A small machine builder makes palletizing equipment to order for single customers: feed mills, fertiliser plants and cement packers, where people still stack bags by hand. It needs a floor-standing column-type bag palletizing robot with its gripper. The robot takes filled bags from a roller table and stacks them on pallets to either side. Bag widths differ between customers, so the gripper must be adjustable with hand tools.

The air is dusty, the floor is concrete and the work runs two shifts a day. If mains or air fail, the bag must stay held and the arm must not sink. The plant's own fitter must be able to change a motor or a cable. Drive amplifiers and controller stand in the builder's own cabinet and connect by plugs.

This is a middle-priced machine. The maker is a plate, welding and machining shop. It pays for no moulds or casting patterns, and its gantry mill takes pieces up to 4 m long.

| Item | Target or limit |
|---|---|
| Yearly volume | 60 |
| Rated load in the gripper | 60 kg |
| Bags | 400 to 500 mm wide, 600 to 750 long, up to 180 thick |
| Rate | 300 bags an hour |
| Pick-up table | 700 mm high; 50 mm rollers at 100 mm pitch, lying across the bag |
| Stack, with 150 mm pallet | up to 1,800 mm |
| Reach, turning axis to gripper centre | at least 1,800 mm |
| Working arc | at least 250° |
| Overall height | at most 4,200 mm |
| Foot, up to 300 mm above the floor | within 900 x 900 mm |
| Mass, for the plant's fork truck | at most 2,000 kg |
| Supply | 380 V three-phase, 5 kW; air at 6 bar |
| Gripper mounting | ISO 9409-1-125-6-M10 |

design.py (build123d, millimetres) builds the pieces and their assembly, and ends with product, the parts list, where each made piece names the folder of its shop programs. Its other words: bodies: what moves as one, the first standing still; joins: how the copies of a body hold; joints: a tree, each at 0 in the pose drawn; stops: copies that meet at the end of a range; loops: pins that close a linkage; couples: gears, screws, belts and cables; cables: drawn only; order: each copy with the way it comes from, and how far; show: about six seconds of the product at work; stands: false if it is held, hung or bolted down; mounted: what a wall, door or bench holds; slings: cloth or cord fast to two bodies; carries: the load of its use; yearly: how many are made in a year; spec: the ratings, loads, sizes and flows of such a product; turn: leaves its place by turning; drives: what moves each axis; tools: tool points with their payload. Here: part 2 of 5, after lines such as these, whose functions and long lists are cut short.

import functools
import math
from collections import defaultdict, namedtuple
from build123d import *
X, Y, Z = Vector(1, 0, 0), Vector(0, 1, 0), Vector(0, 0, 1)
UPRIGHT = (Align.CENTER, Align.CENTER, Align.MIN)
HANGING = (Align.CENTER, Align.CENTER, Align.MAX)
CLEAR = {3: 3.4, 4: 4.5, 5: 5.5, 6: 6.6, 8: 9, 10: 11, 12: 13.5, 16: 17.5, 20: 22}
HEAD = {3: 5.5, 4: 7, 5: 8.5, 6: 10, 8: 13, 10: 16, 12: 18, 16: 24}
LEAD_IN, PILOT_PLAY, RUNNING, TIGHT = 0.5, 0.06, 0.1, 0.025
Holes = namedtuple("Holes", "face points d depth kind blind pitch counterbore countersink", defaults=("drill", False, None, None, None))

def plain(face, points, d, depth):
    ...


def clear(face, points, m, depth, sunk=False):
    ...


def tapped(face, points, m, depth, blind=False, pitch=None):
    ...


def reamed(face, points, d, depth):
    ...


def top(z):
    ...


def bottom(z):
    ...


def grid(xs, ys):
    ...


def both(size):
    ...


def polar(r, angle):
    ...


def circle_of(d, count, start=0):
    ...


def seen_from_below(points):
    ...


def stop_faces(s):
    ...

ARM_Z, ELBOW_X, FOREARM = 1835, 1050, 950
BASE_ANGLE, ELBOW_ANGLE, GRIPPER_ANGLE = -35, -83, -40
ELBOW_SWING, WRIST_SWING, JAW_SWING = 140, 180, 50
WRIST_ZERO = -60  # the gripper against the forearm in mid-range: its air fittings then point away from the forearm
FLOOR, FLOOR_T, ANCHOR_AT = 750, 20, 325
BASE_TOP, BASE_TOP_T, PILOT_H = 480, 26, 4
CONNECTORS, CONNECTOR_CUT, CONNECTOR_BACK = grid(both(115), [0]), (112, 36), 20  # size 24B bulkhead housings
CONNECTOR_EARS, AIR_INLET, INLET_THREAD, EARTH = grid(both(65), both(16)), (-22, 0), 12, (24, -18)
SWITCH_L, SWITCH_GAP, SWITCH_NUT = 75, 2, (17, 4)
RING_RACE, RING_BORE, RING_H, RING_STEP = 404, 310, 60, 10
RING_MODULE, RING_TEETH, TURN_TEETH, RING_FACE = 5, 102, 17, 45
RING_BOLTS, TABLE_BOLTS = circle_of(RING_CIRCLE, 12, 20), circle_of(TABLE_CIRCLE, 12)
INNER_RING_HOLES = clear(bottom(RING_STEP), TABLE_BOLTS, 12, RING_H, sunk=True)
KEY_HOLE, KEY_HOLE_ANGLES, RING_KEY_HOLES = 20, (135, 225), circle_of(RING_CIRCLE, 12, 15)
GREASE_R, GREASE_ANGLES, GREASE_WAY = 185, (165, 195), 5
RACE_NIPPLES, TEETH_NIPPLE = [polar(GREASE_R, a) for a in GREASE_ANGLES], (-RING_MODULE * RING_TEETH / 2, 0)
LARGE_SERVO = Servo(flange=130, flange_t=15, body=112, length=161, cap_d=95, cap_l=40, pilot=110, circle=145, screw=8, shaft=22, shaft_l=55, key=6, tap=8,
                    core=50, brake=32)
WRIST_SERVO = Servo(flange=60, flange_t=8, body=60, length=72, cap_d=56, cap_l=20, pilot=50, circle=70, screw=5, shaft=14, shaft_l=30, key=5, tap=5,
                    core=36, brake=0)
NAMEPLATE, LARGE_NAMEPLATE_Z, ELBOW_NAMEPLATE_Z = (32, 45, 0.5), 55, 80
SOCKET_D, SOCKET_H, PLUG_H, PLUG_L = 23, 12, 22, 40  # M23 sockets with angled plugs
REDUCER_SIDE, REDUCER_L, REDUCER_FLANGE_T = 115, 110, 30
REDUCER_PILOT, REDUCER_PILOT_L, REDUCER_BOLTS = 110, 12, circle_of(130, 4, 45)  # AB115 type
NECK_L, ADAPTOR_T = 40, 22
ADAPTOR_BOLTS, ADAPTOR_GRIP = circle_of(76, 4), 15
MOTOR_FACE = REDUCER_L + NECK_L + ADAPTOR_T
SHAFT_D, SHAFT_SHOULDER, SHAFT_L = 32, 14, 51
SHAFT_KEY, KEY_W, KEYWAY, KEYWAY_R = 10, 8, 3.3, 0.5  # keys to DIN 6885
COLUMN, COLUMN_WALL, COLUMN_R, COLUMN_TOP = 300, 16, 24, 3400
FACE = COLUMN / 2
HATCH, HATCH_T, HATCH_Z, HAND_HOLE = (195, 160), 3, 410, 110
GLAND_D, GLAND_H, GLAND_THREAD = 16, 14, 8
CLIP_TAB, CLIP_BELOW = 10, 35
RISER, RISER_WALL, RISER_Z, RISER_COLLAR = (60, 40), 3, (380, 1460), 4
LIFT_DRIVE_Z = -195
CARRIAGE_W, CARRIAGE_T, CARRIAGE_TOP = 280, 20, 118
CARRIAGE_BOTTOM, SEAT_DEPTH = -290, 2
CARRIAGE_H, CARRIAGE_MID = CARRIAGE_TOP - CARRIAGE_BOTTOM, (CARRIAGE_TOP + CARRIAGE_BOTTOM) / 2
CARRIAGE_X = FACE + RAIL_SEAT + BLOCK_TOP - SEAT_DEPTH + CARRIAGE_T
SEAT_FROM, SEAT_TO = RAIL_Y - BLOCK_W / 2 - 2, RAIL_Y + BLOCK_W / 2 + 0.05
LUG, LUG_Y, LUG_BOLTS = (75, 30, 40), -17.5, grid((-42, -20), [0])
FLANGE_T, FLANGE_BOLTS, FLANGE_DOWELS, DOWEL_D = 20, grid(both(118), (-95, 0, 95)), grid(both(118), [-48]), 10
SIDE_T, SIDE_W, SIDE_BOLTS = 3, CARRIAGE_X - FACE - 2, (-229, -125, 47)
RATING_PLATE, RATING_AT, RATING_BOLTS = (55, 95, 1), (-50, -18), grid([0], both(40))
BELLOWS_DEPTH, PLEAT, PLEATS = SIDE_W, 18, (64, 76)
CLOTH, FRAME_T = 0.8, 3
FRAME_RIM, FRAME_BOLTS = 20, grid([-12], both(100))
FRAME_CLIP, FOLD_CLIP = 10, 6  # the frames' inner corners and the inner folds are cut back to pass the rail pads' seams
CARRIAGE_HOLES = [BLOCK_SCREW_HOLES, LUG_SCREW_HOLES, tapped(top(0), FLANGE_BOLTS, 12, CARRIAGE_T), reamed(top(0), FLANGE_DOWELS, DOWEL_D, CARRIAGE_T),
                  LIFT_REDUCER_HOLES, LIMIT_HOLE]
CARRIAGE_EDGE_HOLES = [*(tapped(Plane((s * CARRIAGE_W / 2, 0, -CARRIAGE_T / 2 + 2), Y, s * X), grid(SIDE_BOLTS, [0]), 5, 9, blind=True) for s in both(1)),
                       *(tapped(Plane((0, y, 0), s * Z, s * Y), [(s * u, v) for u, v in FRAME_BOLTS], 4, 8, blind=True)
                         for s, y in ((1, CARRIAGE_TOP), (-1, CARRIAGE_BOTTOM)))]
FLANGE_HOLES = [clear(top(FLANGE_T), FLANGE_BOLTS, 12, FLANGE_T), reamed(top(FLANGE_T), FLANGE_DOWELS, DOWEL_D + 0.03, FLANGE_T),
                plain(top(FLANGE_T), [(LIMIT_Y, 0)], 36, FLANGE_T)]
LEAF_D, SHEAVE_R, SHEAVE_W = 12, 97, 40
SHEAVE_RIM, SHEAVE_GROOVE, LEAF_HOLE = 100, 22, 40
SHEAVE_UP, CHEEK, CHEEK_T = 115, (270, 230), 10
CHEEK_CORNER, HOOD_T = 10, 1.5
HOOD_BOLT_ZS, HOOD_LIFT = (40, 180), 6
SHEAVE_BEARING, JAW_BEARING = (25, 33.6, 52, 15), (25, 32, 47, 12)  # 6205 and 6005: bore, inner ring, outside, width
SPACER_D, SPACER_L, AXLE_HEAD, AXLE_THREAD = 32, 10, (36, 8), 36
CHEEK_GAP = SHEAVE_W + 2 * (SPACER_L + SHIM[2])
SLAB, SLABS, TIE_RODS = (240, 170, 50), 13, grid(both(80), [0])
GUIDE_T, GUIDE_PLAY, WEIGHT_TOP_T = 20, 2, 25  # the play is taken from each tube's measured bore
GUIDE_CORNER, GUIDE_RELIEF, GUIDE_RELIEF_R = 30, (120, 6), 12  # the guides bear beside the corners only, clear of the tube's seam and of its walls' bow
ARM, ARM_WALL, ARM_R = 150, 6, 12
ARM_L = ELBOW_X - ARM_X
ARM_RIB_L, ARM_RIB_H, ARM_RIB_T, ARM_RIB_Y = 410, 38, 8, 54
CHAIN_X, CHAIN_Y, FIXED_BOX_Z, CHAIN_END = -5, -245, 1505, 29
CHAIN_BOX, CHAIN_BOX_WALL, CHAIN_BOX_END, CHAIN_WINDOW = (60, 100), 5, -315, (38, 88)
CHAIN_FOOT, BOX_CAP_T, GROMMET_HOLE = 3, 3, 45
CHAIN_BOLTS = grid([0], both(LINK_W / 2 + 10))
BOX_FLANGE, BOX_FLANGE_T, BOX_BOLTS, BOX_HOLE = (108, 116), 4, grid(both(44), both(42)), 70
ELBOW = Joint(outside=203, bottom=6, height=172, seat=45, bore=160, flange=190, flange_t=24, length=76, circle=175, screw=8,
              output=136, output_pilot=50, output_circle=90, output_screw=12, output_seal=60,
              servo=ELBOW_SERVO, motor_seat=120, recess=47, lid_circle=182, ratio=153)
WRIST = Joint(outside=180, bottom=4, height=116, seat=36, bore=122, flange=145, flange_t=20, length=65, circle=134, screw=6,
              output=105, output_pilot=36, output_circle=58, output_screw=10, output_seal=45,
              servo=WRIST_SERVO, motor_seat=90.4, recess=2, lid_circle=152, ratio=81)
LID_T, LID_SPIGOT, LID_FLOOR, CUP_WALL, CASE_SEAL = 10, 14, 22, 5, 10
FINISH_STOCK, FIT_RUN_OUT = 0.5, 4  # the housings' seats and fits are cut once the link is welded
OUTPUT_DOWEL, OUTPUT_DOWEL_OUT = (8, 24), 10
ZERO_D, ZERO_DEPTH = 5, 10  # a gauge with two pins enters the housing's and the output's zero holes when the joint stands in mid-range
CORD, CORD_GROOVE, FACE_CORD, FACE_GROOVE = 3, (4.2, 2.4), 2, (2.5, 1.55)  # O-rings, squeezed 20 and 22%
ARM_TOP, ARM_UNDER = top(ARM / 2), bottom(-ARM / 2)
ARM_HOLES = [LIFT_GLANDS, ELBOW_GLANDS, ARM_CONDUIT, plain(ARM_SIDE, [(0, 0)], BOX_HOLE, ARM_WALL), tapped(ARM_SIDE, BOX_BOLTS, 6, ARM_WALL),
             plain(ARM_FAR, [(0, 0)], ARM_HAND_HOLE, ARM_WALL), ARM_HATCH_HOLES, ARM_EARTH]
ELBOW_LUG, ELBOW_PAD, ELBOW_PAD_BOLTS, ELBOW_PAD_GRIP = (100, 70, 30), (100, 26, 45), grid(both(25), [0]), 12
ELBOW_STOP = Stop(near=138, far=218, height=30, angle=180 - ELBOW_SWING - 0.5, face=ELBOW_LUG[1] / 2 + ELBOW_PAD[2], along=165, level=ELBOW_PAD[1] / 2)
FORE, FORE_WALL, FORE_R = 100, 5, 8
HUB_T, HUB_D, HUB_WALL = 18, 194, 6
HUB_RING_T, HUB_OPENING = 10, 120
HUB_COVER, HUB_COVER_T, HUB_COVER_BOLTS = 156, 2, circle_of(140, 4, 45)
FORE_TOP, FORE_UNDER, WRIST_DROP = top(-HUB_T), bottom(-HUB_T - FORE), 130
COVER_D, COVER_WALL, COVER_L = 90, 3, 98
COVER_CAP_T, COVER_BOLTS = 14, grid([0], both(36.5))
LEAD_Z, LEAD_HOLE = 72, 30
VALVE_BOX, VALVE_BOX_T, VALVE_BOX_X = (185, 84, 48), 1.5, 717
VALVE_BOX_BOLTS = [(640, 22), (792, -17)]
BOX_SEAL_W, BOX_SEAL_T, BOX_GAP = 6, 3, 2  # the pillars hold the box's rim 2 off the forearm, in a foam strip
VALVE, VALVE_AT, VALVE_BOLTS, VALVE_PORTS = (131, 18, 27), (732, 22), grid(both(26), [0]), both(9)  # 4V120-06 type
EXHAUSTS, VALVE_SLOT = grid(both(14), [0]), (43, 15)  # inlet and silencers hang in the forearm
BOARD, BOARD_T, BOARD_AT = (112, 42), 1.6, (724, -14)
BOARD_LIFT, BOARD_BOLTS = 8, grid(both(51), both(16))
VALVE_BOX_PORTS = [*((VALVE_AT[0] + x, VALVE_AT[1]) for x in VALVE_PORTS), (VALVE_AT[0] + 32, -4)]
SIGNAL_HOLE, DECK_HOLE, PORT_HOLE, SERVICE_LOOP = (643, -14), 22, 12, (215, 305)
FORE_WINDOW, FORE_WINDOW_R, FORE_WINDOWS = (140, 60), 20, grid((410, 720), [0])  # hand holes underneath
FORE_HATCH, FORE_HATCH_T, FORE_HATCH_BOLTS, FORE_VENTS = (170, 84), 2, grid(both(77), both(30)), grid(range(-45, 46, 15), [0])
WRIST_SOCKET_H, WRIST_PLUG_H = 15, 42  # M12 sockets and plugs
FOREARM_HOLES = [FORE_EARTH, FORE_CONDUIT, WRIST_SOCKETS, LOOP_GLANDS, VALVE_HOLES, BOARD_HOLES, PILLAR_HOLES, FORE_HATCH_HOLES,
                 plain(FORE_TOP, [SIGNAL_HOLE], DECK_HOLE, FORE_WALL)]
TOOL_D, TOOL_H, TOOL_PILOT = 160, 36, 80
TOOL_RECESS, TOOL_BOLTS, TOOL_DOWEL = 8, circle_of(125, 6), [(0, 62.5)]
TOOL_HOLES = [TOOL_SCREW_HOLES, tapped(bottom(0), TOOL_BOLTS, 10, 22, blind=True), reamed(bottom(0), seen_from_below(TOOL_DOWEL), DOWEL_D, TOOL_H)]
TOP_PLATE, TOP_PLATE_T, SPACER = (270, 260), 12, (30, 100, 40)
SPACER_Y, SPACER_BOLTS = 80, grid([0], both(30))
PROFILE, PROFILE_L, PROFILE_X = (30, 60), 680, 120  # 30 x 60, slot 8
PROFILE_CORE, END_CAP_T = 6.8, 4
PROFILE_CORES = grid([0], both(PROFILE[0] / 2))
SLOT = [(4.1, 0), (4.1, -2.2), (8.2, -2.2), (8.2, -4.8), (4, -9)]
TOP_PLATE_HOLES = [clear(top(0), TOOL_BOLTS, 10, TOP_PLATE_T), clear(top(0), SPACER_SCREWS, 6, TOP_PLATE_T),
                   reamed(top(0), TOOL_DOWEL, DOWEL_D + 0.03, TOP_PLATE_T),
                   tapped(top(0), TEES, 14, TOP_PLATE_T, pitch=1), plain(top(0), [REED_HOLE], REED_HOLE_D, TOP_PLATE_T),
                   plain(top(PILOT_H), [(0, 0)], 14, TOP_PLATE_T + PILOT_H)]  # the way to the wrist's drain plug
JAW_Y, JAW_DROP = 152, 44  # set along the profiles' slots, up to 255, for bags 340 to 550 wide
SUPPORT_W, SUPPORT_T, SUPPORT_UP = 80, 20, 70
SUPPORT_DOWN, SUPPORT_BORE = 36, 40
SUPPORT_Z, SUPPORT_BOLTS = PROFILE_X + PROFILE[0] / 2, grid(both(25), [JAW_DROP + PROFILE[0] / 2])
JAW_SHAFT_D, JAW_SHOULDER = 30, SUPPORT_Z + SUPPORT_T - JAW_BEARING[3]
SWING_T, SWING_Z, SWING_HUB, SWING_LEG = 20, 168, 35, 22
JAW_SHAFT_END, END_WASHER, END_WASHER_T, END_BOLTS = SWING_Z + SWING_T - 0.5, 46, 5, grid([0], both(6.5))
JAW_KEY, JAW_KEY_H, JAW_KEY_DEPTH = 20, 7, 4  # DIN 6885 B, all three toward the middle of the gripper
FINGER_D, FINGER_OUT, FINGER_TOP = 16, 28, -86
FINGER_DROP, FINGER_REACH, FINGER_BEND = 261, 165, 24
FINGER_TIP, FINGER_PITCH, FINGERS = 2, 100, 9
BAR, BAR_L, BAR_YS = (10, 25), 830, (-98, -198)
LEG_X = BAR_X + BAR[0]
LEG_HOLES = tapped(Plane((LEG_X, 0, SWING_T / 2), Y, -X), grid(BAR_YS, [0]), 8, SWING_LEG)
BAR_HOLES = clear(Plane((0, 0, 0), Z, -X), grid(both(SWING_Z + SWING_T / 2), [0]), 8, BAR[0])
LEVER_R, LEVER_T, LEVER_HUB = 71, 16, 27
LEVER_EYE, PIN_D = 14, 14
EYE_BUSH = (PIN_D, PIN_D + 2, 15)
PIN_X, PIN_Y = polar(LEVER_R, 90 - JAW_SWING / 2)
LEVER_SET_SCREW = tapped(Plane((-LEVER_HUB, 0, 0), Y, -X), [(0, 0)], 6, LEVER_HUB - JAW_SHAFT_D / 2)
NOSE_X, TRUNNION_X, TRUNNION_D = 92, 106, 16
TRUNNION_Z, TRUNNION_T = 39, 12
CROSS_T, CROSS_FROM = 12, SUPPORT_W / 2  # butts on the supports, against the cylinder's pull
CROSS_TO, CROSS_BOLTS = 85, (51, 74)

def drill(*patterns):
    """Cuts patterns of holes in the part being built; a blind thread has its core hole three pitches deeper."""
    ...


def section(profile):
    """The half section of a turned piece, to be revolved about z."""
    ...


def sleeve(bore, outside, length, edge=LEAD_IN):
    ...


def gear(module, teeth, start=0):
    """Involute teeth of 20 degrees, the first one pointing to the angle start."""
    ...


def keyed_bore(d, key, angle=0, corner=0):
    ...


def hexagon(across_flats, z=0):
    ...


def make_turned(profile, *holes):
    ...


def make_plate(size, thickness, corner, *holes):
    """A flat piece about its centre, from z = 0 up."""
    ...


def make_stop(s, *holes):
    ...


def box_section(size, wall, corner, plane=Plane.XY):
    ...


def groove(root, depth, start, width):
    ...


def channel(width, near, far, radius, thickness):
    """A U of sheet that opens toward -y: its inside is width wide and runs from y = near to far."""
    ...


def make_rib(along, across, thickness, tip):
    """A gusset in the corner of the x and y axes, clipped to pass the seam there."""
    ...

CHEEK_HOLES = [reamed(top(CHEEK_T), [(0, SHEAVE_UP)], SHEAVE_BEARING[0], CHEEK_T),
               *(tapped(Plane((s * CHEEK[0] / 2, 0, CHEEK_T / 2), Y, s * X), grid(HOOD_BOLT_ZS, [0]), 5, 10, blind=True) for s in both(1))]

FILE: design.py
def make_sheave_cheek():
    with BuildPart() as cheek:
        with BuildSketch() as outline:
            Rectangle(*CHEEK, align=(Align.CENTER, Align.MIN))
            fillet(outline.vertices().group_by(Axis.Y)[-1], CHEEK_CORNER)
        extrude(amount=CHEEK_T)
        drill(*CHEEK_HOLES)
    return cheek.part


def hood_faces(out):
    return [Plane((s * (CHEEK[0] / 2 + out), 0, 0), Y, s * X) for s in both(1)]


HOOD_W, HOOD_BOLTS = CHEEK_GAP + 2 * CHEEK_T + 6, grid(HOOD_BOLT_ZS, both((CHEEK_GAP + CHEEK_T) / 2))
HOOD_HOLES = [clear(face, HOOD_BOLTS, 5, HOOD_T) for face in hood_faces(HOOD_T)]


def make_head_hood():
    with BuildPart() as hood:
        extrude(channel(CHEEK[0], HOOD_LIFT, CHEEK[1], HOOD_T, HOOD_T), amount=HOOD_W / 2, both=True)
        drill(*HOOD_HOLES)
    return hood.part


SHEAVE_SEAT, SHEAVE_TREAD = (SHEAVE_BEARING[2] - TIGHT) / 2, SHEAVE_R - LEAF_D / 2
SHEAVE = [(SHEAVE_SEAT, SHEAVE_W / 2, LEAD_IN), (SHEAVE_RIM, SHEAVE_W / 2, 1), (SHEAVE_RIM, -SHEAVE_W / 2, 1), (SHEAVE_SEAT, -SHEAVE_W / 2, LEAD_IN),
          (SHEAVE_SEAT, -SPACER_L / 2), (SHEAVE_SEAT - 3, -SPACER_L / 2), (SHEAVE_SEAT - 3, SPACER_L / 2), (SHEAVE_SEAT, SPACER_L / 2)]


def make_sheave():
    with BuildPart() as sheave:
        revolve(section(SHEAVE), Axis.Z)
        revolve(groove(SHEAVE_TREAD, SHEAVE_RIM, -SHEAVE_GROOVE / 2, SHEAVE_GROOVE), Axis.Z, mode=Mode.SUBTRACT)
    return sheave.part


AXLE_R, AXLE_L = (SHEAVE_BEARING[0] - 0.02) / 2, CHEEK_GAP + 2 * CHEEK_T - 4
AXLE = [(0, AXLE_L + AXLE_THREAD), (10, AXLE_L + AXLE_THREAD, 1.8), (10, AXLE_L), (AXLE_R, AXLE_L, 1), (AXLE_R, 0), (AXLE_HEAD[0] / 2, 0, LEAD_IN),
        (AXLE_HEAD[0] / 2, -AXLE_HEAD[1], 1), (0, -AXLE_HEAD[1])]
AXLE_RELIEF, AXLE_FLATS = (8.2, AXLE_L, 4), 30


def make_sheave_axle():
    with BuildPart() as axle:
        revolve(section(AXLE), Axis.Z)
        revolve(groove(AXLE_RELIEF[0], 3, *AXLE_RELIEF[1:]), Axis.Z, mode=Mode.SUBTRACT)
        with Locations(*grid([0], both(AXLE_FLATS / 2 + 5))):
            Box(AXLE_HEAD[0], 10, AXLE_HEAD[1], align=HANGING, mode=Mode.SUBTRACT)
    return axle.part


SHEAVE_SPACER = sleeve(SHEAVE_BEARING[0] + RUNNING, SPACER_D, SPACER_L, 0.3)


def make_sheave_spacer():
    return make_turned(SHEAVE_SPACER)


SLAB_HOLES = clear(top(SLAB[2]), TIE_RODS, 20, SLAB[2])
WEIGHT_TOP_HOLES = [clear(top(WEIGHT_TOP_T), TIE_RODS, 20, WEIGHT_TOP_T), tapped(top(WEIGHT_TOP_T), [(0, 0)], 16, WEIGHT_TOP_T)]


def make_weight_slab():
    return make_plate(SLAB[:2], SLAB[2], 0, SLAB_HOLES)


def make_weight_top():
    return make_plate(SLAB[:2], WEIGHT_TOP_T, 0, *WEIGHT_TOP_HOLES)


def make_weight_guide():
    side = COLUMN - 2 * (COLUMN_WALL + GUIDE_PLAY)
    with BuildPart() as guide:
        with BuildSketch():
            RectangleRounded(side, side, GUIDE_CORNER)
            with PolarLocations(side / 2 + GUIDE_RELIEF_R - GUIDE_RELIEF[1], 3, angular_range=270):
                RectangleRounded(2 * GUIDE_RELIEF_R, GUIDE_RELIEF[0], GUIDE_RELIEF_R - 2, mode=Mode.SUBTRACT)
            with Locations((CHAIN_X, -side / 2)):
                RectangleRounded(RISER[0] + 24, 2 * (RISER[1] + 3), 8, mode=Mode.SUBTRACT)
            with Locations(*TIE_RODS):
                Circle(10.25, mode=Mode.SUBTRACT)
        extrude(amount=GUIDE_T)
    return guide.part


# ---- carriage and inner arm
def make_carriage_plate():
    with BuildPart() as plate:
        with BuildSketch(), Locations((0, CARRIAGE_MID)):
            Rectangle(CARRIAGE_W, CARRIAGE_H)
        extrude(amount=-CARRIAGE_T)
        with Locations((0, LIFT_DRIVE_Z)):
            CounterSinkHole(REDUCER_PILOT / 2, REDUCER_PILOT / 2 + LEAD_IN, counter_sink_angle=90)
        with Locations(*[(x, CARRIAGE_MID, -CARRIAGE_T) for x in both((SEAT_FROM + SEAT_TO) / 2)]):
            Box(SEAT_TO - SEAT_FROM, CARRIAGE_H, SEAT_DEPTH, align=UPRIGHT, mode=Mode.SUBTRACT)
        drill(*CARRIAGE_HOLES, *CARRIAGE_EDGE_HOLES)
    return plate.part


LEAF_DEPTH = CARRIAGE_X - CARRIAGE_T - 2 * SHEAVE_R
LUG_HOLES = [tapped(top(0), LUG_BOLTS, 10, 24, blind=True), tapped(Plane((0, LUG[1] / 2, -LEAF_DEPTH), X, Y), [(0, 0)], 16, LUG[1])]


def make_carriage_lug():
    with BuildPart() as lug:
        with Locations((LUG_Y, 0)):
            Box(*LUG, align=HANGING)
        drill(*LUG_HOLES)
    return lug.part


SIDE_SCREWS = grid([2 - CARRIAGE_T / 2], SIDE_BOLTS)
RATING_HOLES = tapped(top(SIDE_T), [(RATING_AT[0] + x, RATING_AT[1] + y) for x, y in RATING_BOLTS], 3, SIDE_T)


def make_side_cover():
    with BuildPart() as cover:
        with BuildSketch():
            with Locations((-SIDE_W / 2, CARRIAGE_MID)):
                RectangleRounded(SIDE_W, CARRIAGE_H, 2)
            with Locations(*SIDE_SCREWS):
                Circle(CLEAR[5] / 2, mode=Mode.SUBTRACT)
        extrude(amount=SIDE_T)
        drill(RATING_HOLES)
    return cover.part


def make_rating_plate():
    return make_plate(RATING_PLATE[:2], RATING_PLATE[2], 3, clear(top(RATING_PLATE[2]), RATING_BOLTS, 3, RATING_PLATE[2]))


def horseshoe(inset, width, z=0, depth=BELLOWS_DEPTH):
    """The bellows' outline, open toward the column: a band of that width, set in from the carriage's front and sides."""
    x, y = -inset, CARRIAGE_W / 2 - inset
    half = [(x, y), (-depth, y), (-depth, y - width), (x - width, y - width)]
    with BuildSketch(top(z)) as band:
        Polygon(*half, *seen_from_below(half)[::-1], align=None)
    return band.sketch


def make_bellows_frame():
    with BuildPart() as frame:
        extrude(horseshoe(0, FRAME_RIM), amount=FRAME_T)
        chamfer(frame.edges().filter_by(Axis.Z).group_by(Axis.X)[0].sort_by(Axis.Y)[1:3], FRAME_CLIP)
        drill(clear(top(FRAME_T), FRAME_BOLTS, 4, FRAME_T))
    return frame.part


def make_arm_flange():
    return make_plate((CARRIAGE_W, 2 * CARRIAGE_TOP), FLANGE_T, 5, *FLANGE_HOLES)


def cope(d, side, wall):
    """How far from a round tube's axis a square one is sawn: its side walls then touch with their inner edges, and leave a vee for the weld."""
    return math.ceil(10 * math.sqrt((d / 2) ** 2 - (side / 2 - wall) ** 2)) / 10


ARM_NOTCH, ARM_TUBE_L = plain(ARM_TOP, [(ARM_L, 0)], ELBOW.outside, ARM), ARM_L - cope(ELBOW.outside, ARM, ARM_WALL)


def make_arm_tube():
    with BuildPart() as tube:
        extrude(box_section((ARM, ARM), ARM_WALL, ARM_R, Plane.YZ), amount=ARM_TUBE_L)
        drill(ARM_NOTCH, *ARM_HOLES)
    return tube.part


def make_arm_hatch():
    return make_plate(BOX_FLANGE, HATCH_T, 5, clear(top(HATCH_T), BOX_BOLTS, 6, HATCH_T))


def make_arm_rib():
    return make_rib(ARM_RIB_L, ARM_RIB_H, ARM_RIB_T, 4)


ANVIL_HOLES = [tapped(face, ELBOW_PAD_BOLTS, 6, 16, blind=True) for face in stop_faces(ELBOW_STOP)]


def make_elbow_anvil():
    return make_stop(ELBOW_STOP, *ANVIL_HOLES)


def make_elbow_lug():
    return make_plate(ELBOW_LUG[:2], ELBOW_LUG[2], 0)


# ---- boxes at the drag chain's ends: z runs out from the wall, y up
def box_length(wall):
    return -CHAIN_BOX_END - wall - BOX_FLANGE_T


def box_top(wall):
    return Plane((0, CHAIN_BOX[1] / 2, -CHAIN_Y - wall - BOX_FLANGE_T), X, Y)


def box_holes(wall):
    return tapped(box_top(wall), CHAIN_BOLTS, 5, CHAIN_BOX_WALL)


def chain_window(wall):
    with BuildSketch(box_top(wall)) as window:
        RectangleRounded(*CHAIN_WINDOW, 10)
    return window.sketch


def make_chain_box(wall):
    with BuildPart() as box:
        extrude(box_section(CHAIN_BOX, CHAIN_BOX_WALL, 2 * CHAIN_BOX_WALL), amount=box_length(wall))
        extrude(chain_window(wall), amount=-CHAIN_BOX_WALL, mode=Mode.SUBTRACT)
        drill(box_holes(wall))
    return box.part


def make_column_box():
    return make_chain_box(FACE)


def make_arm_box():
    return make_chain_box(ARM / 2)


def make_box_flange():
    with BuildPart() as flange:
        with BuildSketch():
            RectangleRounded(*BOX_FLANGE, 5)
            Circle(GROMMET_HOLE / 2, mode=Mode.SUBTRACT)
        extrude(amount=BOX_FLANGE_T)
        drill(clear(top(BOX_FLANGE_T), BOX_BOLTS, 6, BOX_FLANGE_T))
    return flange.part


def make_box_cap():
    return make_plate(CHAIN_BOX, BOX_CAP_T, 2 * CHAIN_BOX_WALL)


# ---- elbow and wrist: z = 0 is the reducer's output face
def housing_fits(j):
    """Where the reducer's fit ends and the lid's begins; between them the bore stays as turned."""
    return j.length + FIT_RUN_OUT, j.height - LID_SPIGOT - FIT_RUN_OUT


def housing_profile(j):
    recess, r, (low, high) = j.flange / 2 + 0.5, j.bore / 2, housing_fits(j)
    return [(r, j.height, 1), (j.outside / 2, j.height, LEAD_IN), (j.outside / 2, j.bottom, LEAD_IN), (recess, j.bottom, LEAD_IN), (recess, j.seat),
            (r, j.seat, 1), (r, low), (r - FINISH_STOCK, low), (r - FINISH_STOCK, high), (r, high)]


def zero_hole(d, z, angle=90, depth=ZERO_DEPTH):
    return reamed(Plane((*polar(d / 2, angle), z), Z, polar(1, angle)), [(0, 0)], ZERO_D, depth)


def housing_holes(j):
    return [tapped(bottom(j.seat), circle_of(j.circle, 16), j.screw, 2.5 * j.screw, blind=True),
            tapped(top(j.height), circle_of(j.lid_circle, 6), 6, 14, blind=True), zero_hole(j.outside, j.bottom + 7, depth=(j.outside - j.flange) / 2 + 2)]


def make_elbow_housing():
    return make_turned(housing_profile(ELBOW), *housing_holes(ELBOW))


def make_wrist_housing():
    return make_turned(housing_profile(WRIST), *housing_holes(WRIST))


def lid_profile(j):
    pilot, spigot, seat, cup = j.servo.pilot / 2, (j.bore - PILOT_PLAY) / 2, LID_T - j.recess, j.motor_seat / 2 + CUP_WALL
    sunk = [(cup, -LID_SPIGOT), (cup, seat - LID_FLOOR, 1)] if j is ELBOW else []
    return [(pilot, seat, LEAD_IN), (j.motor_seat / 2, seat), (j.motor_seat / 2, LID_T), (j.outside / 2, LID_T, 1), (j.outside / 2, 0, LEAD_IN), (spigot, 0),
            (spigot, -LID_SPIGOT, 1), *sunk, (pilot, seat - LID_FLOOR, LEAD_IN)]


def lid_groove(j):
    """Root radius, start and width of the O-ring's groove."""
    return j.bore / 2 - CORD_GROOVE[1], -(LID_SPIGOT + CORD_GROOVE[0]) / 2, CORD_GROOVE[0]


def face_ring_r(j):
    """The middle of the O-ring under the servo's flange."""
    return j.servo.pilot / 2 + FACE_GROOVE[0]


def lid_holes(j):
    """Lid screws, servo screws, grease plugs (fill and vent) and cover screws; only the plugs' holes open into the grease."""
    seat = top(LID_T - j.recess)
    covered = [tapped(seat, COVER_BOLTS, 5, 15, blind=True)] if j is WRIST else []
    return [clear(top(LID_T), circle_of(j.lid_circle, 6), 6, LID_T, sunk=True),
            tapped(seat, circle_of(j.servo.circle, 4, 45), j.servo.screw, 2 * j.servo.screw, blind=True),
            tapped(top(LID_T), grid(both(j.bore / 2 - 9), [0]), 8, LID_T + LID_SPIGOT, pitch=1), *covered]


def face_groove(r, z):
    wide, deep = FACE_GROOVE
    return groove(r - wide / 2, wide, z - deep, deep)


def make_lid(j):
    root, start, width = lid_groove(j)
    with BuildPart() as lid:
        revolve(section(lid_profile(j)), Axis.Z)
        revolve(groove(root, CORD, start, width), Axis.Z, mode=Mode.SUBTRACT)
        revolve(face_groove(face_ring_r(j), LID_T - j.recess), Axis.Z, mode=Mode.SUBTRACT)
        drill(*lid_holes(j))
    return lid.part


def make_elbow_lid():
    return make_lid(ELBOW)


def make_wrist_lid():
    return make_lid(WRIST)


def output_dowel(j):
    return [(0, j.output_circle / 2)]


def output_holes(j, face, thickness):
    """The dowel and the drain of a piece that closes a reducer's open output."""
    return [reamed(top(face), output_dowel(j), OUTPUT_DOWEL[0], thickness), tapped(bottom(face - thickness), [(0, 0)], 8, thickness + PILOT_H, pitch=1)]


def make_output_flange(j, profile, face, *holes):
    """An O-ring in its face keeps the grease in; the screws and the dowel inside it go in with sealant."""
    with BuildPart() as flange:
        revolve(section(profile), Axis.Z)
        revolve(face_groove(j.output_seal, face), Axis.Z, mode=Mode.SUBTRACT)
        drill(*holes)
    return flange.part


HUB_PILOT = (ELBOW.output_pilot - PILOT_PLAY) / 2
HUB_DISC = [(0, PILOT_H), (HUB_PILOT, PILOT_H, 1), (HUB_PILOT, 0), (ELBOW.outside / 2, 0, 1), (ELBOW.outside / 2, -HUB_T), (0, -HUB_T)]
HUB_HOLES = [clear(top(0), circle_of(ELBOW.output_circle, 6), ELBOW.output_screw, HUB_T), *output_holes(ELBOW, 0, HUB_T), zero_hole(ELBOW.outside, -HUB_T / 2)]
HUB_RING_HOLES = tapped(top(HUB_RING_T), HUB_COVER_BOLTS, 4, HUB_RING_T)


def make_hub_disc():
    return make_output_flange(ELBOW, HUB_DISC, 0, *HUB_HOLES)


def make_hub_tube():
    with BuildPart() as tube:
        Cylinder(HUB_D / 2, FORE, align=UPRIGHT)
        Hole(HUB_D / 2 - HUB_WALL)
    return tube.part


def make_hub_ring():
    with BuildPart() as ring:
        Cylinder(ELBOW.outside / 2, HUB_RING_T, align=UPRIGHT)
        Hole(HUB_OPENING / 2)
        drill(HUB_RING_HOLES)
    return ring.part


def make_hub_cover():
    with BuildPart() as cover:
        Cylinder(HUB_COVER / 2, HUB_COVER_T, align=UPRIGHT)
        drill(clear(top(HUB_COVER_T), HUB_COVER_BOLTS, 4, HUB_COVER_T))
    return cover.part


FOREARM_NOTCHES = [plain(FORE_TOP, [(0, 0)], HUB_D, FORE), plain(FORE_TOP, [(FOREARM, 0)], WRIST.outside, FORE)]
FOREARM_ENDS = (cope(HUB_D, FORE, FORE_WALL), FOREARM - cope(WRIST.outside, FORE, FORE_WALL))

def make_forearm_tube():
    with BuildPart() as tube:
        extrude(box_section((FORE, FORE), FORE_WALL, FORE_R, Plane((FOREARM_ENDS[0], 0, -HUB_T - FORE / 2), Y, X)), amount=FOREARM_ENDS[1] - FOREARM_ENDS[0])
        with BuildSketch(FORE_UNDER), Locations(*FORE_WINDOWS):
            RectangleRounded(*FORE_WINDOW, FORE_WINDOW_R)
        extrude(amount=-FORE_WALL, mode=Mode.SUBTRACT)
        with BuildSketch(FORE_TOP), Locations(VALVE_AT):
            SlotOverall(*VALVE_SLOT)
        extrude(amount=-FORE_WALL, mode=Mode.SUBTRACT)
        drill(*FOREARM_NOTCHES, *FOREARM_HOLES)
    return tube.part


def make_forearm_hatch():
    """The valve's spent air leaves by its vents."""
    face = top(FORE_HATCH_T)
    return make_plate(FORE_HATCH, FORE_HATCH_T, 5, clear(face, FORE_HATCH_BOLTS, 4, FORE_HATCH_T), plain(face, FORE_VENTS, 4, FORE_HATCH_T))


COVER_LEAD_HOLE = plain(Plane((-COVER_D / 2, 0, LEAD_Z), Y, -X), [(0, 0)], LEAD_HOLE, 2 * COVER_WALL)
CAP_SPIGOT = COVER_D / 2 - COVER_WALL - 0.15
MOTOR_CAP = [(0, COVER_CAP_T), (COVER_D / 2 - 2, COVER_CAP_T, 2), (COVER_D / 2 - 2, 3), (COVER_D / 2, 3, LEAD_IN), (COVER_D / 2, 0), (CAP_SPIGOT, 0),
             (CAP_SPIGOT, -3, LEAD_IN), (0, -3)]
MOTOR_CAP_HOLES = Holes(top(COVER_CAP_T), COVER_BOLTS, CLEAR[5], COVER_CAP_T + 3, counterbore=(9, 5))


def make_motor_cover():
    with BuildPart() as cover:
        Cylinder(COVER_D / 2, COVER_L, align=UPRIGHT)
        Hole(COVER_D / 2 - COVER_WALL)
        drill(COVER_LEAD_HOLE)
    return cover.part


def make_motor_cap():
    return make_turned(MOTOR_CAP, MOTOR_CAP_HOLES)


VALVE_BOX_INSIDE = (VALVE_BOX[1] - 2 * VALVE_BOX_T, BOX_GAP, VALVE_BOX[2] - VALVE_BOX_T)  # width, rim and roof
VALVE_BOX_LID = Plane((0, VALVE_BOX[2], -VALVE_BOX_X), Z, Y)
VALVE_BOX_HOLES = [clear(VALVE_BOX_LID, VALVE_BOX_BOLTS, 4, VALVE_BOX_T), plain(VALVE_BOX_LID, VALVE_BOX_PORTS, PORT_HOLE, VALVE_BOX_T)]


def make_valve_box():
    """A U along z, with y up; its two ends are welded in, dust-tight."""
    with BuildPart() as box:
        extrude(channel(*VALVE_BOX_INSIDE, VALVE_BOX_T, VALVE_BOX_T), amount=VALVE_BOX[0] / 2, both=True)
        drill(*VALVE_BOX_HOLES)
    return box.part


def make_valve_box_end():
    width, rim, roof = VALVE_BOX_INSIDE
    with BuildPart() as end:
        with BuildSketch() as outline:
            with Locations((0, rim)):
                Rectangle(width, roof - rim, align=(Align.CENTER, Align.MIN))
            fillet(outline.vertices().group_by(Axis.Y)[-1], VALVE_BOX_T)
        extrude(amount=VALVE_BOX_T)
    return end.part


def make_terminal_board():
    return make_plate(BOARD, BOARD_T, 0, plain(top(BOARD_T), BOARD_BOLTS, 3.2, BOARD_T))


TOOL_SPIGOT = (WRIST.output_pilot - PILOT_PLAY) / 2
TOOL_FLANGE = [(0, TOOL_H + PILOT_H), (TOOL_SPIGOT, TOOL_H + PILOT_H, 1), (TOOL_SPIGOT, TOOL_H), (TOOL_D / 2, TOOL_H, 1), (TOOL_D / 2, 0, 1),
               (TOOL_PILOT / 2, 0, LEAD_IN), (TOOL_PILOT / 2, TOOL_RECESS), (0, TOOL_RECESS)]
TOOL_JOINT_HOLES = [*output_holes(WRIST, TOOL_H, TOOL_H - TOOL_RECESS), zero_hole(TOOL_D, TOOL_H - 8, 90 - WRIST_ZERO)]


def make_tool_flange():
    return make_output_flange(WRIST, TOOL_FLANGE, TOOL_H, *TOOL_HOLES, *TOOL_JOINT_HOLES)


# ---- gripper
def make_top_plate():
    with BuildPart() as plate:
        with BuildSketch():
            RectangleRounded(*TOP_PLATE, 4)
        extrude(amount=-TOP_PLATE_T)
        Cylinder((TOOL_PILOT - PILOT_PLAY) / 2, PILOT_H, align=UPRIGHT)
        chamfer(plate.edges().group_by(Axis.Z)[-1], 2 * LEAD_IN)
        drill(*TOP_PLATE_HOLES)
    return plate.part


SPACER_HOLES = clear(top(SPACER[2]), SPACER_BOLTS, 6, SPACER[2])


def make_spacer_block():
    return make_plate(SPACER[:2], SPACER[2], 0, SPACER_HOLES)


def make_frame_profile():
    cell = PROFILE[0] / 2
    slots = [Location((x, y), angle) for y in both(cell) for x, angle in ((-cell, 90), (cell, -90))] + [Location((0, 2 * cell)), Location((0, -2 * cell), 180)]
    with BuildPart() as profile:
        with BuildSketch():
            RectangleRounded(*PROFILE, 2)
            with Locations(*slots):
                Polygon(*SLOT[::-1], *[(-x, y) for x, y in SLOT], align=None, mode=Mode.SUBTRACT)
            with Locations(*PROFILE_CORES):
                Circle(PROFILE_CORE / 2, mode=Mode.SUBTRACT)
            Polygon((4, 9), (-4, 9), (-9, 4), (-12.8, 4), (-12.8, -4), (-9, -4), (-4, -9), (4, -9), (9, -4), (12.8, -4), (12.8, 4), (9, 4), align=None,
                    mode=Mode.SUBTRACT)
        extrude(amount=PROFILE_L / 2, both=True)
    return profile.part


SUPPORT_SEAT = JAW_BEARING[2] - TIGHT
SUPPORT_HOLES = Holes(top(SUPPORT_T), SUPPORT_BOLTS, CLEAR[6], SUPPORT_T, counterbore=(11, 8))


def make_bearing_support():
    with BuildPart() as support:
        with BuildSketch():
            with Locations((0, (SUPPORT_UP - SUPPORT_DOWN) / 2)):
                RectangleRounded(SUPPORT_W, SUPPORT_UP + SUPPORT_DOWN, 8)
        extrude(amount=SUPPORT_T)
        with Locations(top(SUPPORT_T)):
            CounterBoreHole(SUPPORT_BORE / 2, SUPPORT_SEAT / 2, JAW_BEARING[3])
            CounterSinkHole(SUPPORT_SEAT / 2, SUPPORT_SEAT / 2 + LEAD_IN, 1, 90)
        drill(SUPPORT_HOLES)
    return support.part


JOURNAL = (JAW_BEARING[0] - 0.02) / 2  # a push fit: the end washer clamps swing arm, spacer and inner ring to the shoulder
CENTRE_R, CENTRE_DEPTH = 1.73, 3
JAW_SHAFT = [(0, JAW_SHAFT_END - CENTRE_DEPTH), (CENTRE_R, JAW_SHAFT_END), (JOURNAL, JAW_SHAFT_END, 1), (JOURNAL, JAW_SHOULDER),
             (JAW_SHAFT_D / 2, JAW_SHOULDER, LEAD_IN),
             (JAW_SHAFT_D / 2, -JAW_SHOULDER, LEAD_IN), (JOURNAL, -JAW_SHOULDER), (JOURNAL, -JAW_SHAFT_END, 1), (CENTRE_R, -JAW_SHAFT_END),
             (0, CENTRE_DEPTH - JAW_SHAFT_END)]
JAW_SHAFT_HOLES = [tapped(face, END_BOLTS, 5, 12, blind=True) for face in (top(JAW_SHAFT_END), bottom(-JAW_SHAFT_END))]
KEYS = [(0, JAW_SHAFT_D / 2), *((z, JOURNAL) for z in both(SWING_Z + SWING_T / 2))]  # middle along the shaft, and the radius there
KEYWAY_L = JAW_KEY + KEY_W  # the outer two run out of the ends


def make_jaw_shaft():
    with BuildPart() as shaft:
        revolve(section(JAW_SHAFT), Axis.Z)
        for z, r in KEYS:
            with BuildSketch(Plane((-r, 0, z), Z, -X)):
                SlotOverall(KEYWAY_L, KEY_W - TIGHT)
            extrude(amount=-JAW_KEY_DEPTH, mode=Mode.SUBTRACT)
        drill(*JAW_SHAFT_HOLES)
    return shaft.part


LEVER_BORES = [reamed(top(LEVER_T / 2), [(PIN_X, PIN_Y)], EYE_BUSH[1], LEVER_T), reamed(top(LEVER_T / 2), [(0, 0)], JAW_SHAFT_D + 0.02, LEVER_T)]


def make_jaw_lever():
    lean, axis = math.degrees(math.asin((LEVER_HUB - LEVER_EYE) / LEVER_R)), 90 - JAW_SWING / 2
    hub, eye = ([Vector(centre) + Vector(polar(r, axis + s * (90 - lean))) for s in both(1)]
                for centre, r in (((0, 0), LEVER_HUB), ((PIN_X, PIN_Y), LEVER_EYE)))
    with BuildPart() as lever:
        with BuildSketch():
            with BuildLine():
                Line(hub[0], eye[0])
                ThreePointArc(eye[0], polar(LEVER_R + LEVER_EYE, axis), eye[1])
                Line(eye[1], hub[1])
                ThreePointArc(hub[1], polar(-LEVER_HUB, axis), hub[0])
            make_face()
        extrude(amount=LEVER_T / 2, both=True)
        drill(*LEVER_BORES, LEVER_SET_SCREW)
        extrude(keyed_bore(JAW_SHAFT_D, KEY_W, 180), amount=LEVER_T, both=True, mode=Mode.SUBTRACT)
    return lever.part


SWING_BORE = reamed(top(SWING_T), [(0, 0)], JAW_BEARING[0], SWING_T)


def make_swing_arm():
    foot, knee, outer = BAR_YS[1] - BAR[1] / 2, BAR_YS[0] + BAR[1], LEG_X + SWING_LEG
    with BuildPart() as arm:
        with BuildSketch() as outline:
            with BuildLine():
                Polyline(polar(SWING_HUB, 230), (LEG_X, knee), (LEG_X, foot), (outer, foot), (outer, knee + 18), polar(SWING_HUB, 30))
                ThreePointArc(polar(SWING_HUB, 30), polar(SWING_HUB, 130), polar(SWING_HUB, 230))
            make_face()
            fillet(outline.vertices().group_by(Axis.X)[-1].sort_by(Axis.Y)[-1], 50)
            fillet(outline.vertices().group_by(Axis.Y)[0], 4)
        extrude(amount=SWING_T)
        drill(SWING_BORE, LEG_HOLES)
        extrude(keyed_bore(SWING_BORE.d, KEY_W, 180), amount=SWING_T, mode=Mode.SUBTRACT)
    return arm.part


SHAFT_SPACER = sleeve(JAW_BEARING[0] + RUNNING, JAW_BEARING[1] - 0.5, SWING_Z - SUPPORT_Z - SUPPORT_T, 0.3)


def make_shaft_spacer():
    return make_turned(SHAFT_SPACER)


def make_end_washer():
    with BuildPart() as washer:
        Cylinder(END_WASHER / 2, END_WASHER_T, align=UPRIGHT)
        drill(clear(top(END_WASHER_T), END_BOLTS, 5, END_WASHER_T))
    return washer.part


def make_finger_bar():
    with BuildPart() as bar:
        Box(*BAR, BAR_L, align=(Align.MIN, Align.CENTER, Align.CENTER))
        drill(BAR_HOLES)
    return bar.part


def make_finger():
    with BuildPart() as finger:
        with BuildLine() as path:
            FilletPolyline((FINGER_OUT, FINGER_TOP), (FINGER_OUT, -FINGER_DROP), (FINGER_OUT - FINGER_REACH, -FINGER_DROP), radius=FINGER_BEND)
        with BuildSketch(Plane((FINGER_OUT, FINGER_TOP, 0), X, -Y)):
            Circle(FINGER_D / 2)
        sweep(path=path.line)
        chamfer([edge for face in finger.faces().filter_by(GeomType.PLANE) for edge in face.edges()], FINGER_TIP)
    return finger.part


CROSS_L = 2 * (SUPPORT_Z + SUPPORT_T)
CROSS_HOLES = clear(top(CROSS_T), [(x - (CROSS_FROM + CROSS_TO) / 2, y) for x in CROSS_BOLTS for y in (*both(PROFILE_X), *both(TRUNNION_Z + TRUNNION_T / 2))],
                    6, CROSS_T)


def make_cross_plate():
    return make_plate((CROSS_TO - CROSS_FROM, CROSS_L), CROSS_T, 0, CROSS_HOLES)


TRUNNION_HOLES = [reamed(top(TRUNNION_T), [(TRUNNION_X, PIN_Y)], TRUNNION_D + 2, TRUNNION_T),
                  tapped(Plane((0, JAW_DROP, TRUNNION_T / 2), X, -Y), grid(CROSS_BOLTS, [0]), 6, 15, blind=True)]


def make_trunnion_bracket():
    eye = PIN_Y - JAW_DROP
    with BuildPart() as bracket:
        with BuildSketch() as outline:
            with Locations((CROSS_FROM, JAW_DROP)):
                Rectangle(TRUNNION_X - CROSS_FROM, 2 * eye, align=Align.MIN)
            chamfer(outline.vertices().group_by(Axis.X)[0].sort_by(Axis.Y)[-1], 14)
            with Locations((TRUNNION_X, PIN_Y)):
                Circle(eye)
        extrude(amount=TRUNNION_T)
        drill(*TRUNNION_HOLES)
    return bracket.part


# ---- bought parts, modelled simply. Cap screws are class 12.9, the others 10.9; all go in with medium threadlocker.
SCREWS = {
    "Connector screw": ("ISO4762", 4, 10), "Panel screw": ("ISO4762", 6, 16), "Earth screw": ("ISO4762", 5, 20), "Bonding screw": ("ISO7380", 5, 8),
    "Clip screw": ("ISO7380", 5, 8), "Ring screw": ("ISO4762", 12, 65), "Table screw": ("ISO4762", 12, 65),
    "Striker screw": ("ISO4762", 12, 65), "Stop screw": ("ISO4762", 12, 110), "Flag bolt": ("ISO4017", 12, 40), "Pad screw": ("ISO4762", 6, 25),
    "Bush screw": ("ISO7380", 5, 16), "Skirt screw": ("ISO7380", 5, 10), "Foot screw": ("ISO4762", 16, 45), "Arm hatch screw": ("ISO7380", 6, 10),
    "Hatch screw": ("ISO7380", 6, 12), "Reducer screw": ("ISO4762", 8, 45), "Pinion screw": ("ISO10642", 12, 30), "Large servo screw": ("ISO4762", 8, 30),
    "Adaptor screw": ("ISO4762", 6, 25), "Rail screw": ("ISO4762", 8, 40), "Rack screw": ("ISO4762", 8, 60), "Block screw": ("ISO4762", 8, 20),
    "Lug screw": ("ISO4762", 10, 30), "Cap screw": ("ISO4762", 8, 35), "Hood screw": ("ISO7380", 5, 10), "Flange screw": ("ISO4762", 12, 35),
    "Side screw": ("ISO7380", 5, 10), "Rating screw": ("ISO7380", 3, 4), "Frame screw": ("ISO7380", 4, 10), "Box screw": ("ISO4762", 6, 10),
    "Chain screw": ("ISO7380", 5, 8), "Elbow case screw": ("ISO4762", 8, 40), "Wrist case screw": ("ISO4762", 6, 30), "Lid screw": ("ISO4762", 6, 16),
    "Elbow servo screw": ("ISO4762", 6, 20), "Wrist servo screw": ("ISO4762", 5, 16), "Hub screw": ("ISO4762", 12, 35), "Hub cover screw": ("ISO7380", 4, 10),
    "Cover screw": ("ISO4762", 5, 120), "Valve screw": ("ISO4762", 3, 30), "Board screw": ("ISO4762", 3, 6), "Valve box screw": ("ISO7380", 4, 8),
    "Tool screw": ("ISO4762", 10, 35), "Gripper screw": ("ISO4762", 10, 30), "Spacer screw": ("ISO4762", 6, 60), "Support screw": ("ISO4762", 6, 20),
    "Cross screw": ("ISO4762", 6, 20), "Trunnion screw": ("ISO4762", 6, 25), "End screw": ("ISO4762", 5, 16), "Bar screw": ("ISO7380", 8, 25),
    "Lever screw": ("ISO4026", 6, 10), "Elbow draw bolt": ("ISO4762", 6, 35), "Wrist draw bolt": ("ISO4762", 5, 30), "Forearm hatch screw": ("ISO7380", 4, 8),
}
BUTTON = {3: (5.7, 1.65), 4: (7.6, 2.2), 5: (9.5, 2.75), 6: (10.5, 3.3), 8: (14, 4.4)}
NUT = {5: (8, 4.7), 12: (18, 6), 16: (24, 8), 20: (30, 18)}
LOCK_NUT_H, LUG_T, FLAG_HEAD = 24, 2.5, 7.5


@functools.cache
def make_screw(standard, d, length):
    shank = [(d / 2, -length, 0.1 * d), (0, -length)]
    if standard == "ISO4017":
        with BuildPart() as bolt:
            revolve(section([(0, 0), (d / 2, 0), *shank]), Axis.Z)
            extrude(hexagon(NUT[d][0]), amount=FLAG_HEAD)
        return bolt.part
    if standard == "ISO4762":
        head, socket = [(0, d), (HEAD[d] / 2, d, 0.1 * d), (HEAD[d] / 2, 0), (d / 2, 0)], (0.8 * d, d, 0.55 * d)
    elif standard == "ISO7380":
        across, high = BUTTON[d]
        head, socket = [(0, high), (0.22 * across, high), (0.42 * across, 0.55 * high), (across / 2, 0.15 * high), (across / 2, 0), (d / 2, 0)], (0.6 * d, high,
            0.6 * high)
    elif standard == "ISO10642":
        head, socket = [(0, 0), (1.12 * d, 0), (d / 2, -0.62 * d)], (0.62 * d, 0, 0.4 * d)
    else:
        head, socket = [(0, 0), (d / 2, 0)], (0.5 * d, 0, 0.5 * d)
    with BuildPart() as piece:
        revolve(section(head + shank), Axis.Z)
        extrude(hexagon(*socket[:2]), amount=-socket[2], mode=Mode.SUBTRACT)
    return piece.part


def make_nut(d, size=None):
    across_flats, height = size or NUT[d]
    with BuildPart() as nut:
        extrude(hexagon(across_flats), amount=height)
        Hole(d / 2)
    return nut.part


def make_lock_nut():
    with BuildPart() as nut:
        extrude(hexagon(NUT[20][0]), amount=NUT[20][1])
        revolve(section([(0, 0), (14, 0), (14, NUT[20][1]), (12, LOCK_NUT_H), (0, LOCK_NUT_H)]), Axis.Z)
        Hole(10)
    return nut.part


def make_earth_lug():
    """The wire leaves along -x."""
    with BuildPart() as lug:
        Cylinder(6, LUG_T, align=UPRIGHT)
        Box(14, 4, LUG_T, align=(Align.MAX, Align.CENTER, Align.MIN))
        with Locations(Plane((-10, 0, 3), Y, -X)):
            Cylinder(2.8, 12, align=UPRIGHT)
        Hole(2.65)
    return lug.part


def make_cable_clip():
    """About its screw; the wire runs along x."""
    with BuildPart() as clip:
        with Locations((0, 5, 0)):
            Box(10, CLIP_TAB + 5, LUG_T, align=(Align.CENTER, Align.MAX, Align.MIN))
        with Locations(Plane((0, -CLIP_TAB, 3), Y, X)):
            Cylinder(2.9, 10)
            Cylinder(2, 10, mode=Mode.SUBTRACT)
        Hole(2.65)
    return clip.part


def make_ring(bore, outside, length):
    with BuildPart() as ring:
        Cylinder(outside / 2, length, align=UPRIGHT)
        Hole(bore / 2)
    return ring.part


def make_dowel(d, length):
    return make_turned([(0, 0), (d / 2, 0, 1), (d / 2, length, 1), (0, length)])


def make_bearing_inner(b):
    return make_ring(b[0], b[1], b[3])


def make_bearing_outer(b):
    return make_ring(b[1] + 0.5, b[2], b[3])


def make_o_ring(r, cord):
    with BuildPart() as ring:
        Torus(r, cord / 2)
    return ring.part


def make_bore_seal(j):
    return make_o_ring(lid_groove(j)[0] + CORD / 2, CORD)


def make_servo_seal(j):
    return make_o_ring(face_ring_r(j), FACE_CORD)


def make_grease_nipple():
    with BuildPart() as nipple:
        revolve(section([(0, -5.5), (4, -5.5, LEAD_IN), (4, 0), (2.2, 0), (2.2, 5.5), (3.25, 6.5), (3.25, 9.5, 1.2), (0, 9.5)]), Axis.Z)
        extrude(hexagon(9), amount=3)
    return nipple.part


def make_key_hole_cap():
    r = KEY_HOLE / 2
    return make_turned([(0, 1.2), (r + 1.5, 1.2, LEAD_IN), (r + 1.5, 0), (r + 0.15, 0), (r + 0.15, -9, LEAD_IN), (r - 2, -9), (r - 2, 0), (0, 0)])


def make_floor_anchor():
    with BuildPart() as anchor:
        revolve(section([(0, -FLOOR_T), (10, -FLOOR_T), (10, 0), (18.5, 0), (18.5, 3), (10, 3), (10, 38, 1.5), (0, 38)]), Axis.Z)
        extrude(hexagon(NUT[20][0], 3), amount=NUT[20][1])
    return anchor.part


def make_connector(poles, rows):
    with BuildPart() as housing:
        with BuildSketch():
            RectangleRounded(140, 44, 4)
        extrude(amount=5)
        with BuildSketch():
            RectangleRounded(118, 43, 5)
        extrude(amount=29)
        Box(CONNECTOR_CUT[0] - 6, CONNECTOR_CUT[1] - 2, CONNECTOR_BACK, align=HANGING)
        with Locations((0, 0, 29)):
            Box(110, 35, 16, align=HANGING, mode=Mode.SUBTRACT)
        with Locations((0, 0, 13)), Locations(*GridLocations(8, 32 / rows, 12, rows).local_locations[:poles]):
            Cylinder(1.25, 12, align=UPRIGHT)
        drill(clear(top(5), CONNECTOR_EARS, 4, 5))
    return housing.part


def make_gland(thread, bore, across_flats, height, below=GLAND_THREAD):
    with BuildPart() as gland:
        revolve(section([(0, -below), (thread / 2, -below), (thread / 2, 0), (across_flats / 2 - 1, 0), (across_flats / 2 - 1, height, 2), (0, height)]),
                Axis.Z)
        extrude(hexagon(across_flats), amount=5)
        Hole(bore / 2)
    return gland.part


def make_grommet(hole, wall, *bores):
    """Sits in a wall whose outer face is z = 0; it closes on each line, at (x, y, d)."""
    r, lip = hole / 2 + 0.02, hole / 2 + 1
    return make_turned([(0, 2), (lip + 1, 2, 1), (lip + 1, 0), (r, 0), (r, -wall), (lip, -wall), (r - 1, -wall - 2.5), (0, -wall - 2.5)],
                       *[plain(top(2), [(x, y)], d, wall + 4.5) for x, y, d in bores])


def make_riser_bush():
    """Its collar covers the sawn end of the tube, which lies below z = 0."""
    spigot = [side - 2 * RISER_WALL + 0.04 for side in RISER]
    with BuildPart() as bush:
        extrude(box_section(RISER, RISER_WALL + 1, 2 * RISER_WALL), amount=RISER_COLLAR)
        fillet(bush.faces().sort_by(Axis.Z)[-1].inner_wires()[0].edges(), RISER_WALL)
        extrude(box_section(spigot, 1.02, RISER_WALL + 0.02), amount=-12)
    return bush.part


def make_box_seal():
    with BuildPart() as seal:
        with BuildSketch():
            Rectangle(*[side + 2 for side in VALVE_BOX[:2]])
            Rectangle(*[side + 2 - 2 * BOX_SEAL_W for side in VALVE_BOX[:2]], mode=Mode.SUBTRACT)
        extrude(amount=BOX_SEAL_T)
    return seal.part


def make_wrist_socket():
    with BuildPart() as socket:
        revolve(section([(0, -GLAND_THREAD), (GLAND_D / 2, -GLAND_THREAD), (GLAND_D / 2, 0), (6, 0), (6, WRIST_SOCKET_H, LEAD_IN), (0, WRIST_SOCKET_H)]),
                Axis.Z)
        extrude(hexagon(19), amount=4)
    return socket.part


def make_wrist_plug():
    """On the servo's short lead; it passes the motor cover's grommet."""
    return make_turned([(0, WRIST_SOCKET_H), (6, WRIST_SOCKET_H), (6, 6), (7.5, 6, LEAD_IN), (7.5, 30), (4.5, WRIST_PLUG_H), (0, WRIST_PLUG_H)])


def make_cover_grommet():
    """Follows the motor cover's round wall; in the cover's frame."""
    across = COVER_LEAD_HOLE.face.offset(4)
    with BuildPart() as grommet:
        add(make_ring(COVER_D - 2 * COVER_WALL - 3, COVER_D + 3, COVER_L))
        with BuildSketch(across):
            Circle(LEAD_HOLE / 2 + 3)
            Circle(LEAD_HOLE / 2 - 3, mode=Mode.SUBTRACT)
        extrude(amount=-COVER_D / 4, mode=Mode.INTERSECT)
        add(make_motor_cover(), mode=Mode.SUBTRACT)
    return grommet.part


def make_proximity_switch():
    """M12 barrel; z = 0 is the sensing face."""
    return make_turned([(0, 0), (6, 0, LEAD_IN), (6, 8 - SWITCH_L), (4, 8 - SWITCH_L), (4, -SWITCH_L), (0, -SWITCH_L)])


def race(gap):
    """The line between the slewing ring's two rings, with the ball track as a vee."""
    r, z = RING_RACE / 2 - gap, (RING_H + RING_STEP) / 2
    return [(r, z - 10), (r + 10, z), (r, z + 10)]


def make_slewing_ring_outer():
    with BuildPart() as ring:
        Cylinder(RING_MODULE * (RING_TEETH - 4) / 2, RING_H, align=UPRIGHT)
        extrude(top(RING_H) * gear(RING_MODULE, RING_TEETH, 90 - BASE_ANGLE + 180 / RING_TEETH), amount=RING_FACE, dir=-Z)
        revolve(section([(0, 0), (RING_RACE / 2, 0), *race(0), (RING_RACE / 2, RING_H), (0, RING_H)]), Axis.Z, mode=Mode.SUBTRACT)
        drill(clear(top(RING_H), RING_BOLTS, 12, RING_H, sunk=True))
    return ring.part


def make_slewing_ring_inner():
    r, high = RING_RACE / 2 - RUNNING, RING_H + RING_STEP
    down = plain(top(high), RACE_NIPPLES, GREASE_WAY, high / 2 + 2)
    out = [plain(Plane((*polar(GREASE_R, a), high / 2), Z, polar(-1, a)), [(0, 0)], GREASE_WAY - 1, r + 10 - GREASE_R) for a in GREASE_ANGLES]
    return make_turned([(RING_BORE / 2, RING_STEP), (r, RING_STEP), *race(RUNNING), (r, high), (RING_BORE / 2, high, 1)], INNER_RING_HOLES, down, *out)


def servo_sockets(s):
    """Power and encoder sockets, on opposite sides of the servo."""
    return [Plane((0, -s.body / 2, s.length - 22), Z, -Y), Plane((0, s.cap_d / 2 + 2, s.length + s.cap_l / 2), Z, Y)]


def rotor_profile(s, play=0):
    journal, core = s.shaft / 2 + 2 + play, s.core / 2 + play
    core_end, tail = s.length - 18 - s.brake + play, s.length + s.cap_l / 2 + play
    return [(journal, -3), (journal, 18 - play), (core, 18 - play), (core, core_end), (journal, core_end), (journal, tail), (0, tail)]


def make_rear_unit(s, d, start, end):
    """What sits on the rotor's tail, inside the servo."""
    with BuildPart() as unit:
        revolve(section(sleeve(s.shaft + 4 + RUNNING, d, end - start)).moved(Pos(0, 0, start)), Axis.Z)
    return unit.part


def make_encoder(s):
    return make_rear_unit(s, s.cap_d - 16, s.length + 2, s.length + s.cap_l - 5)


def make_brake(s):
    return make_rear_unit(s, 0.8 * s.body, s.length - 12 - s.brake, s.length - 12)


def make_stator(s):
    """Flange at z = 0, shaft toward -z; the encoder lies under the rear cap."""
    bolts, notch = circle_of(s.circle, 4, 45), s.circle / 2 / math.sqrt(2) - HEAD[s.screw] / 2 - 1.5
    with BuildPart() as stator:
        with BuildSketch(top(s.flange_t)):
            RectangleRounded(s.body, s.body, 4)
            with Locations(*grid(both(notch + 20), both(notch + 20))):
                RectangleRounded(40, 40, 4, mode=Mode.SUBTRACT)
        extrude(amount=s.length - s.flange_t)
        with BuildSketch() as flange:
            Rectangle(s.flange, s.flange)
            chamfer(flange.vertices(), s.flange / 16)
        extrude(amount=s.flange_t)
        Cylinder((s.pilot - PILOT_PLAY) / 2, 3, align=HANGING)
        revolve(section([(0, s.length), (s.cap_d / 2, s.length), (s.cap_d / 2, s.length + s.cap_l, 4), (0, s.length + s.cap_l)]), Axis.Z)
        if s is WRIST_SERVO:
            with Locations((-s.body / 2, 0, LEAD_Z - 2)):
                Box(10, 26, 14)
        else:
            with Locations(*servo_sockets(s)):
                Box(26, 26, 8, align=HANGING)
                Cylinder(SOCKET_D / 2, SOCKET_H, align=UPRIGHT)
        revolve(section([(0, -3), *rotor_profile(s, RUNNING / 2)]), Axis.Z, mode=Mode.SUBTRACT)
        add([make_encoder(s), *([make_brake(s)] if s.brake else [])], mode=Mode.SUBTRACT)
        drill(clear(top(s.flange_t), bolts, s.screw, s.flange_t))
    return stator.part


def shaft_thread(s):
    return tapped(bottom(-s.shaft_l), [(0, 0)], s.tap, 3 * s.tap, blind=True)


def make_rotor(s):
    with BuildPart() as rotor:
        revolve(section([(0, -s.shaft_l), (s.shaft / 2 - 0.01, -s.shaft_l, LEAD_IN), (s.shaft / 2 - 0.01, -3), *rotor_profile(s)]), Axis.Z)
        with Locations((0, 0, 3 - s.shaft_l)):
            Box(s.shaft / 2 + 2.5, s.key - 0.04, s.shaft_l - 10, align=(Align.MIN, Align.CENTER, Align.MIN))
        drill(shaft_thread(s))
    return rotor.part


def make_nameplate():
    return make_plate(NAMEPLATE[:2], NAMEPLATE[2], 2)


def make_servo_plug():
    """Screws onto its socket; the lead leaves along x."""
    with BuildPart() as plug:
        revolve(section([(0, 1), (14, 1), (14, PLUG_H + 9, 4), (0, PLUG_H + 9)]), Axis.Z)
        with Locations(Plane((0, 0, PLUG_H), Y, X)):
            Cylinder(8.5, PLUG_L, align=UPRIGHT)
        Hole(SOCKET_D / 2, SOCKET_H)
    return plug.part


REDUCER_THREADS = tapped(top(REDUCER_L), ADAPTOR_BOLTS, 6, 12, blind=True)
CARRIER_TOP = REDUCER_L - 20
ADAPTOR_THREADS = tapped(top(MOTOR_FACE), circle_of(LARGE_SERVO.circle, 4, 45), 8, ADAPTOR_T)
PINION_THREAD = tapped(bottom(-SHAFT_SHOULDER - SHAFT_L), [(0, 0)], 12, 28, blind=True)


def carrier_profile(play=0):
    return [(22.5 + play, -SHAFT_SHOULDER), (22.5 + play, 12 - play), (45 + play, 12 - play), (45 + play, CARRIER_TOP + play)]
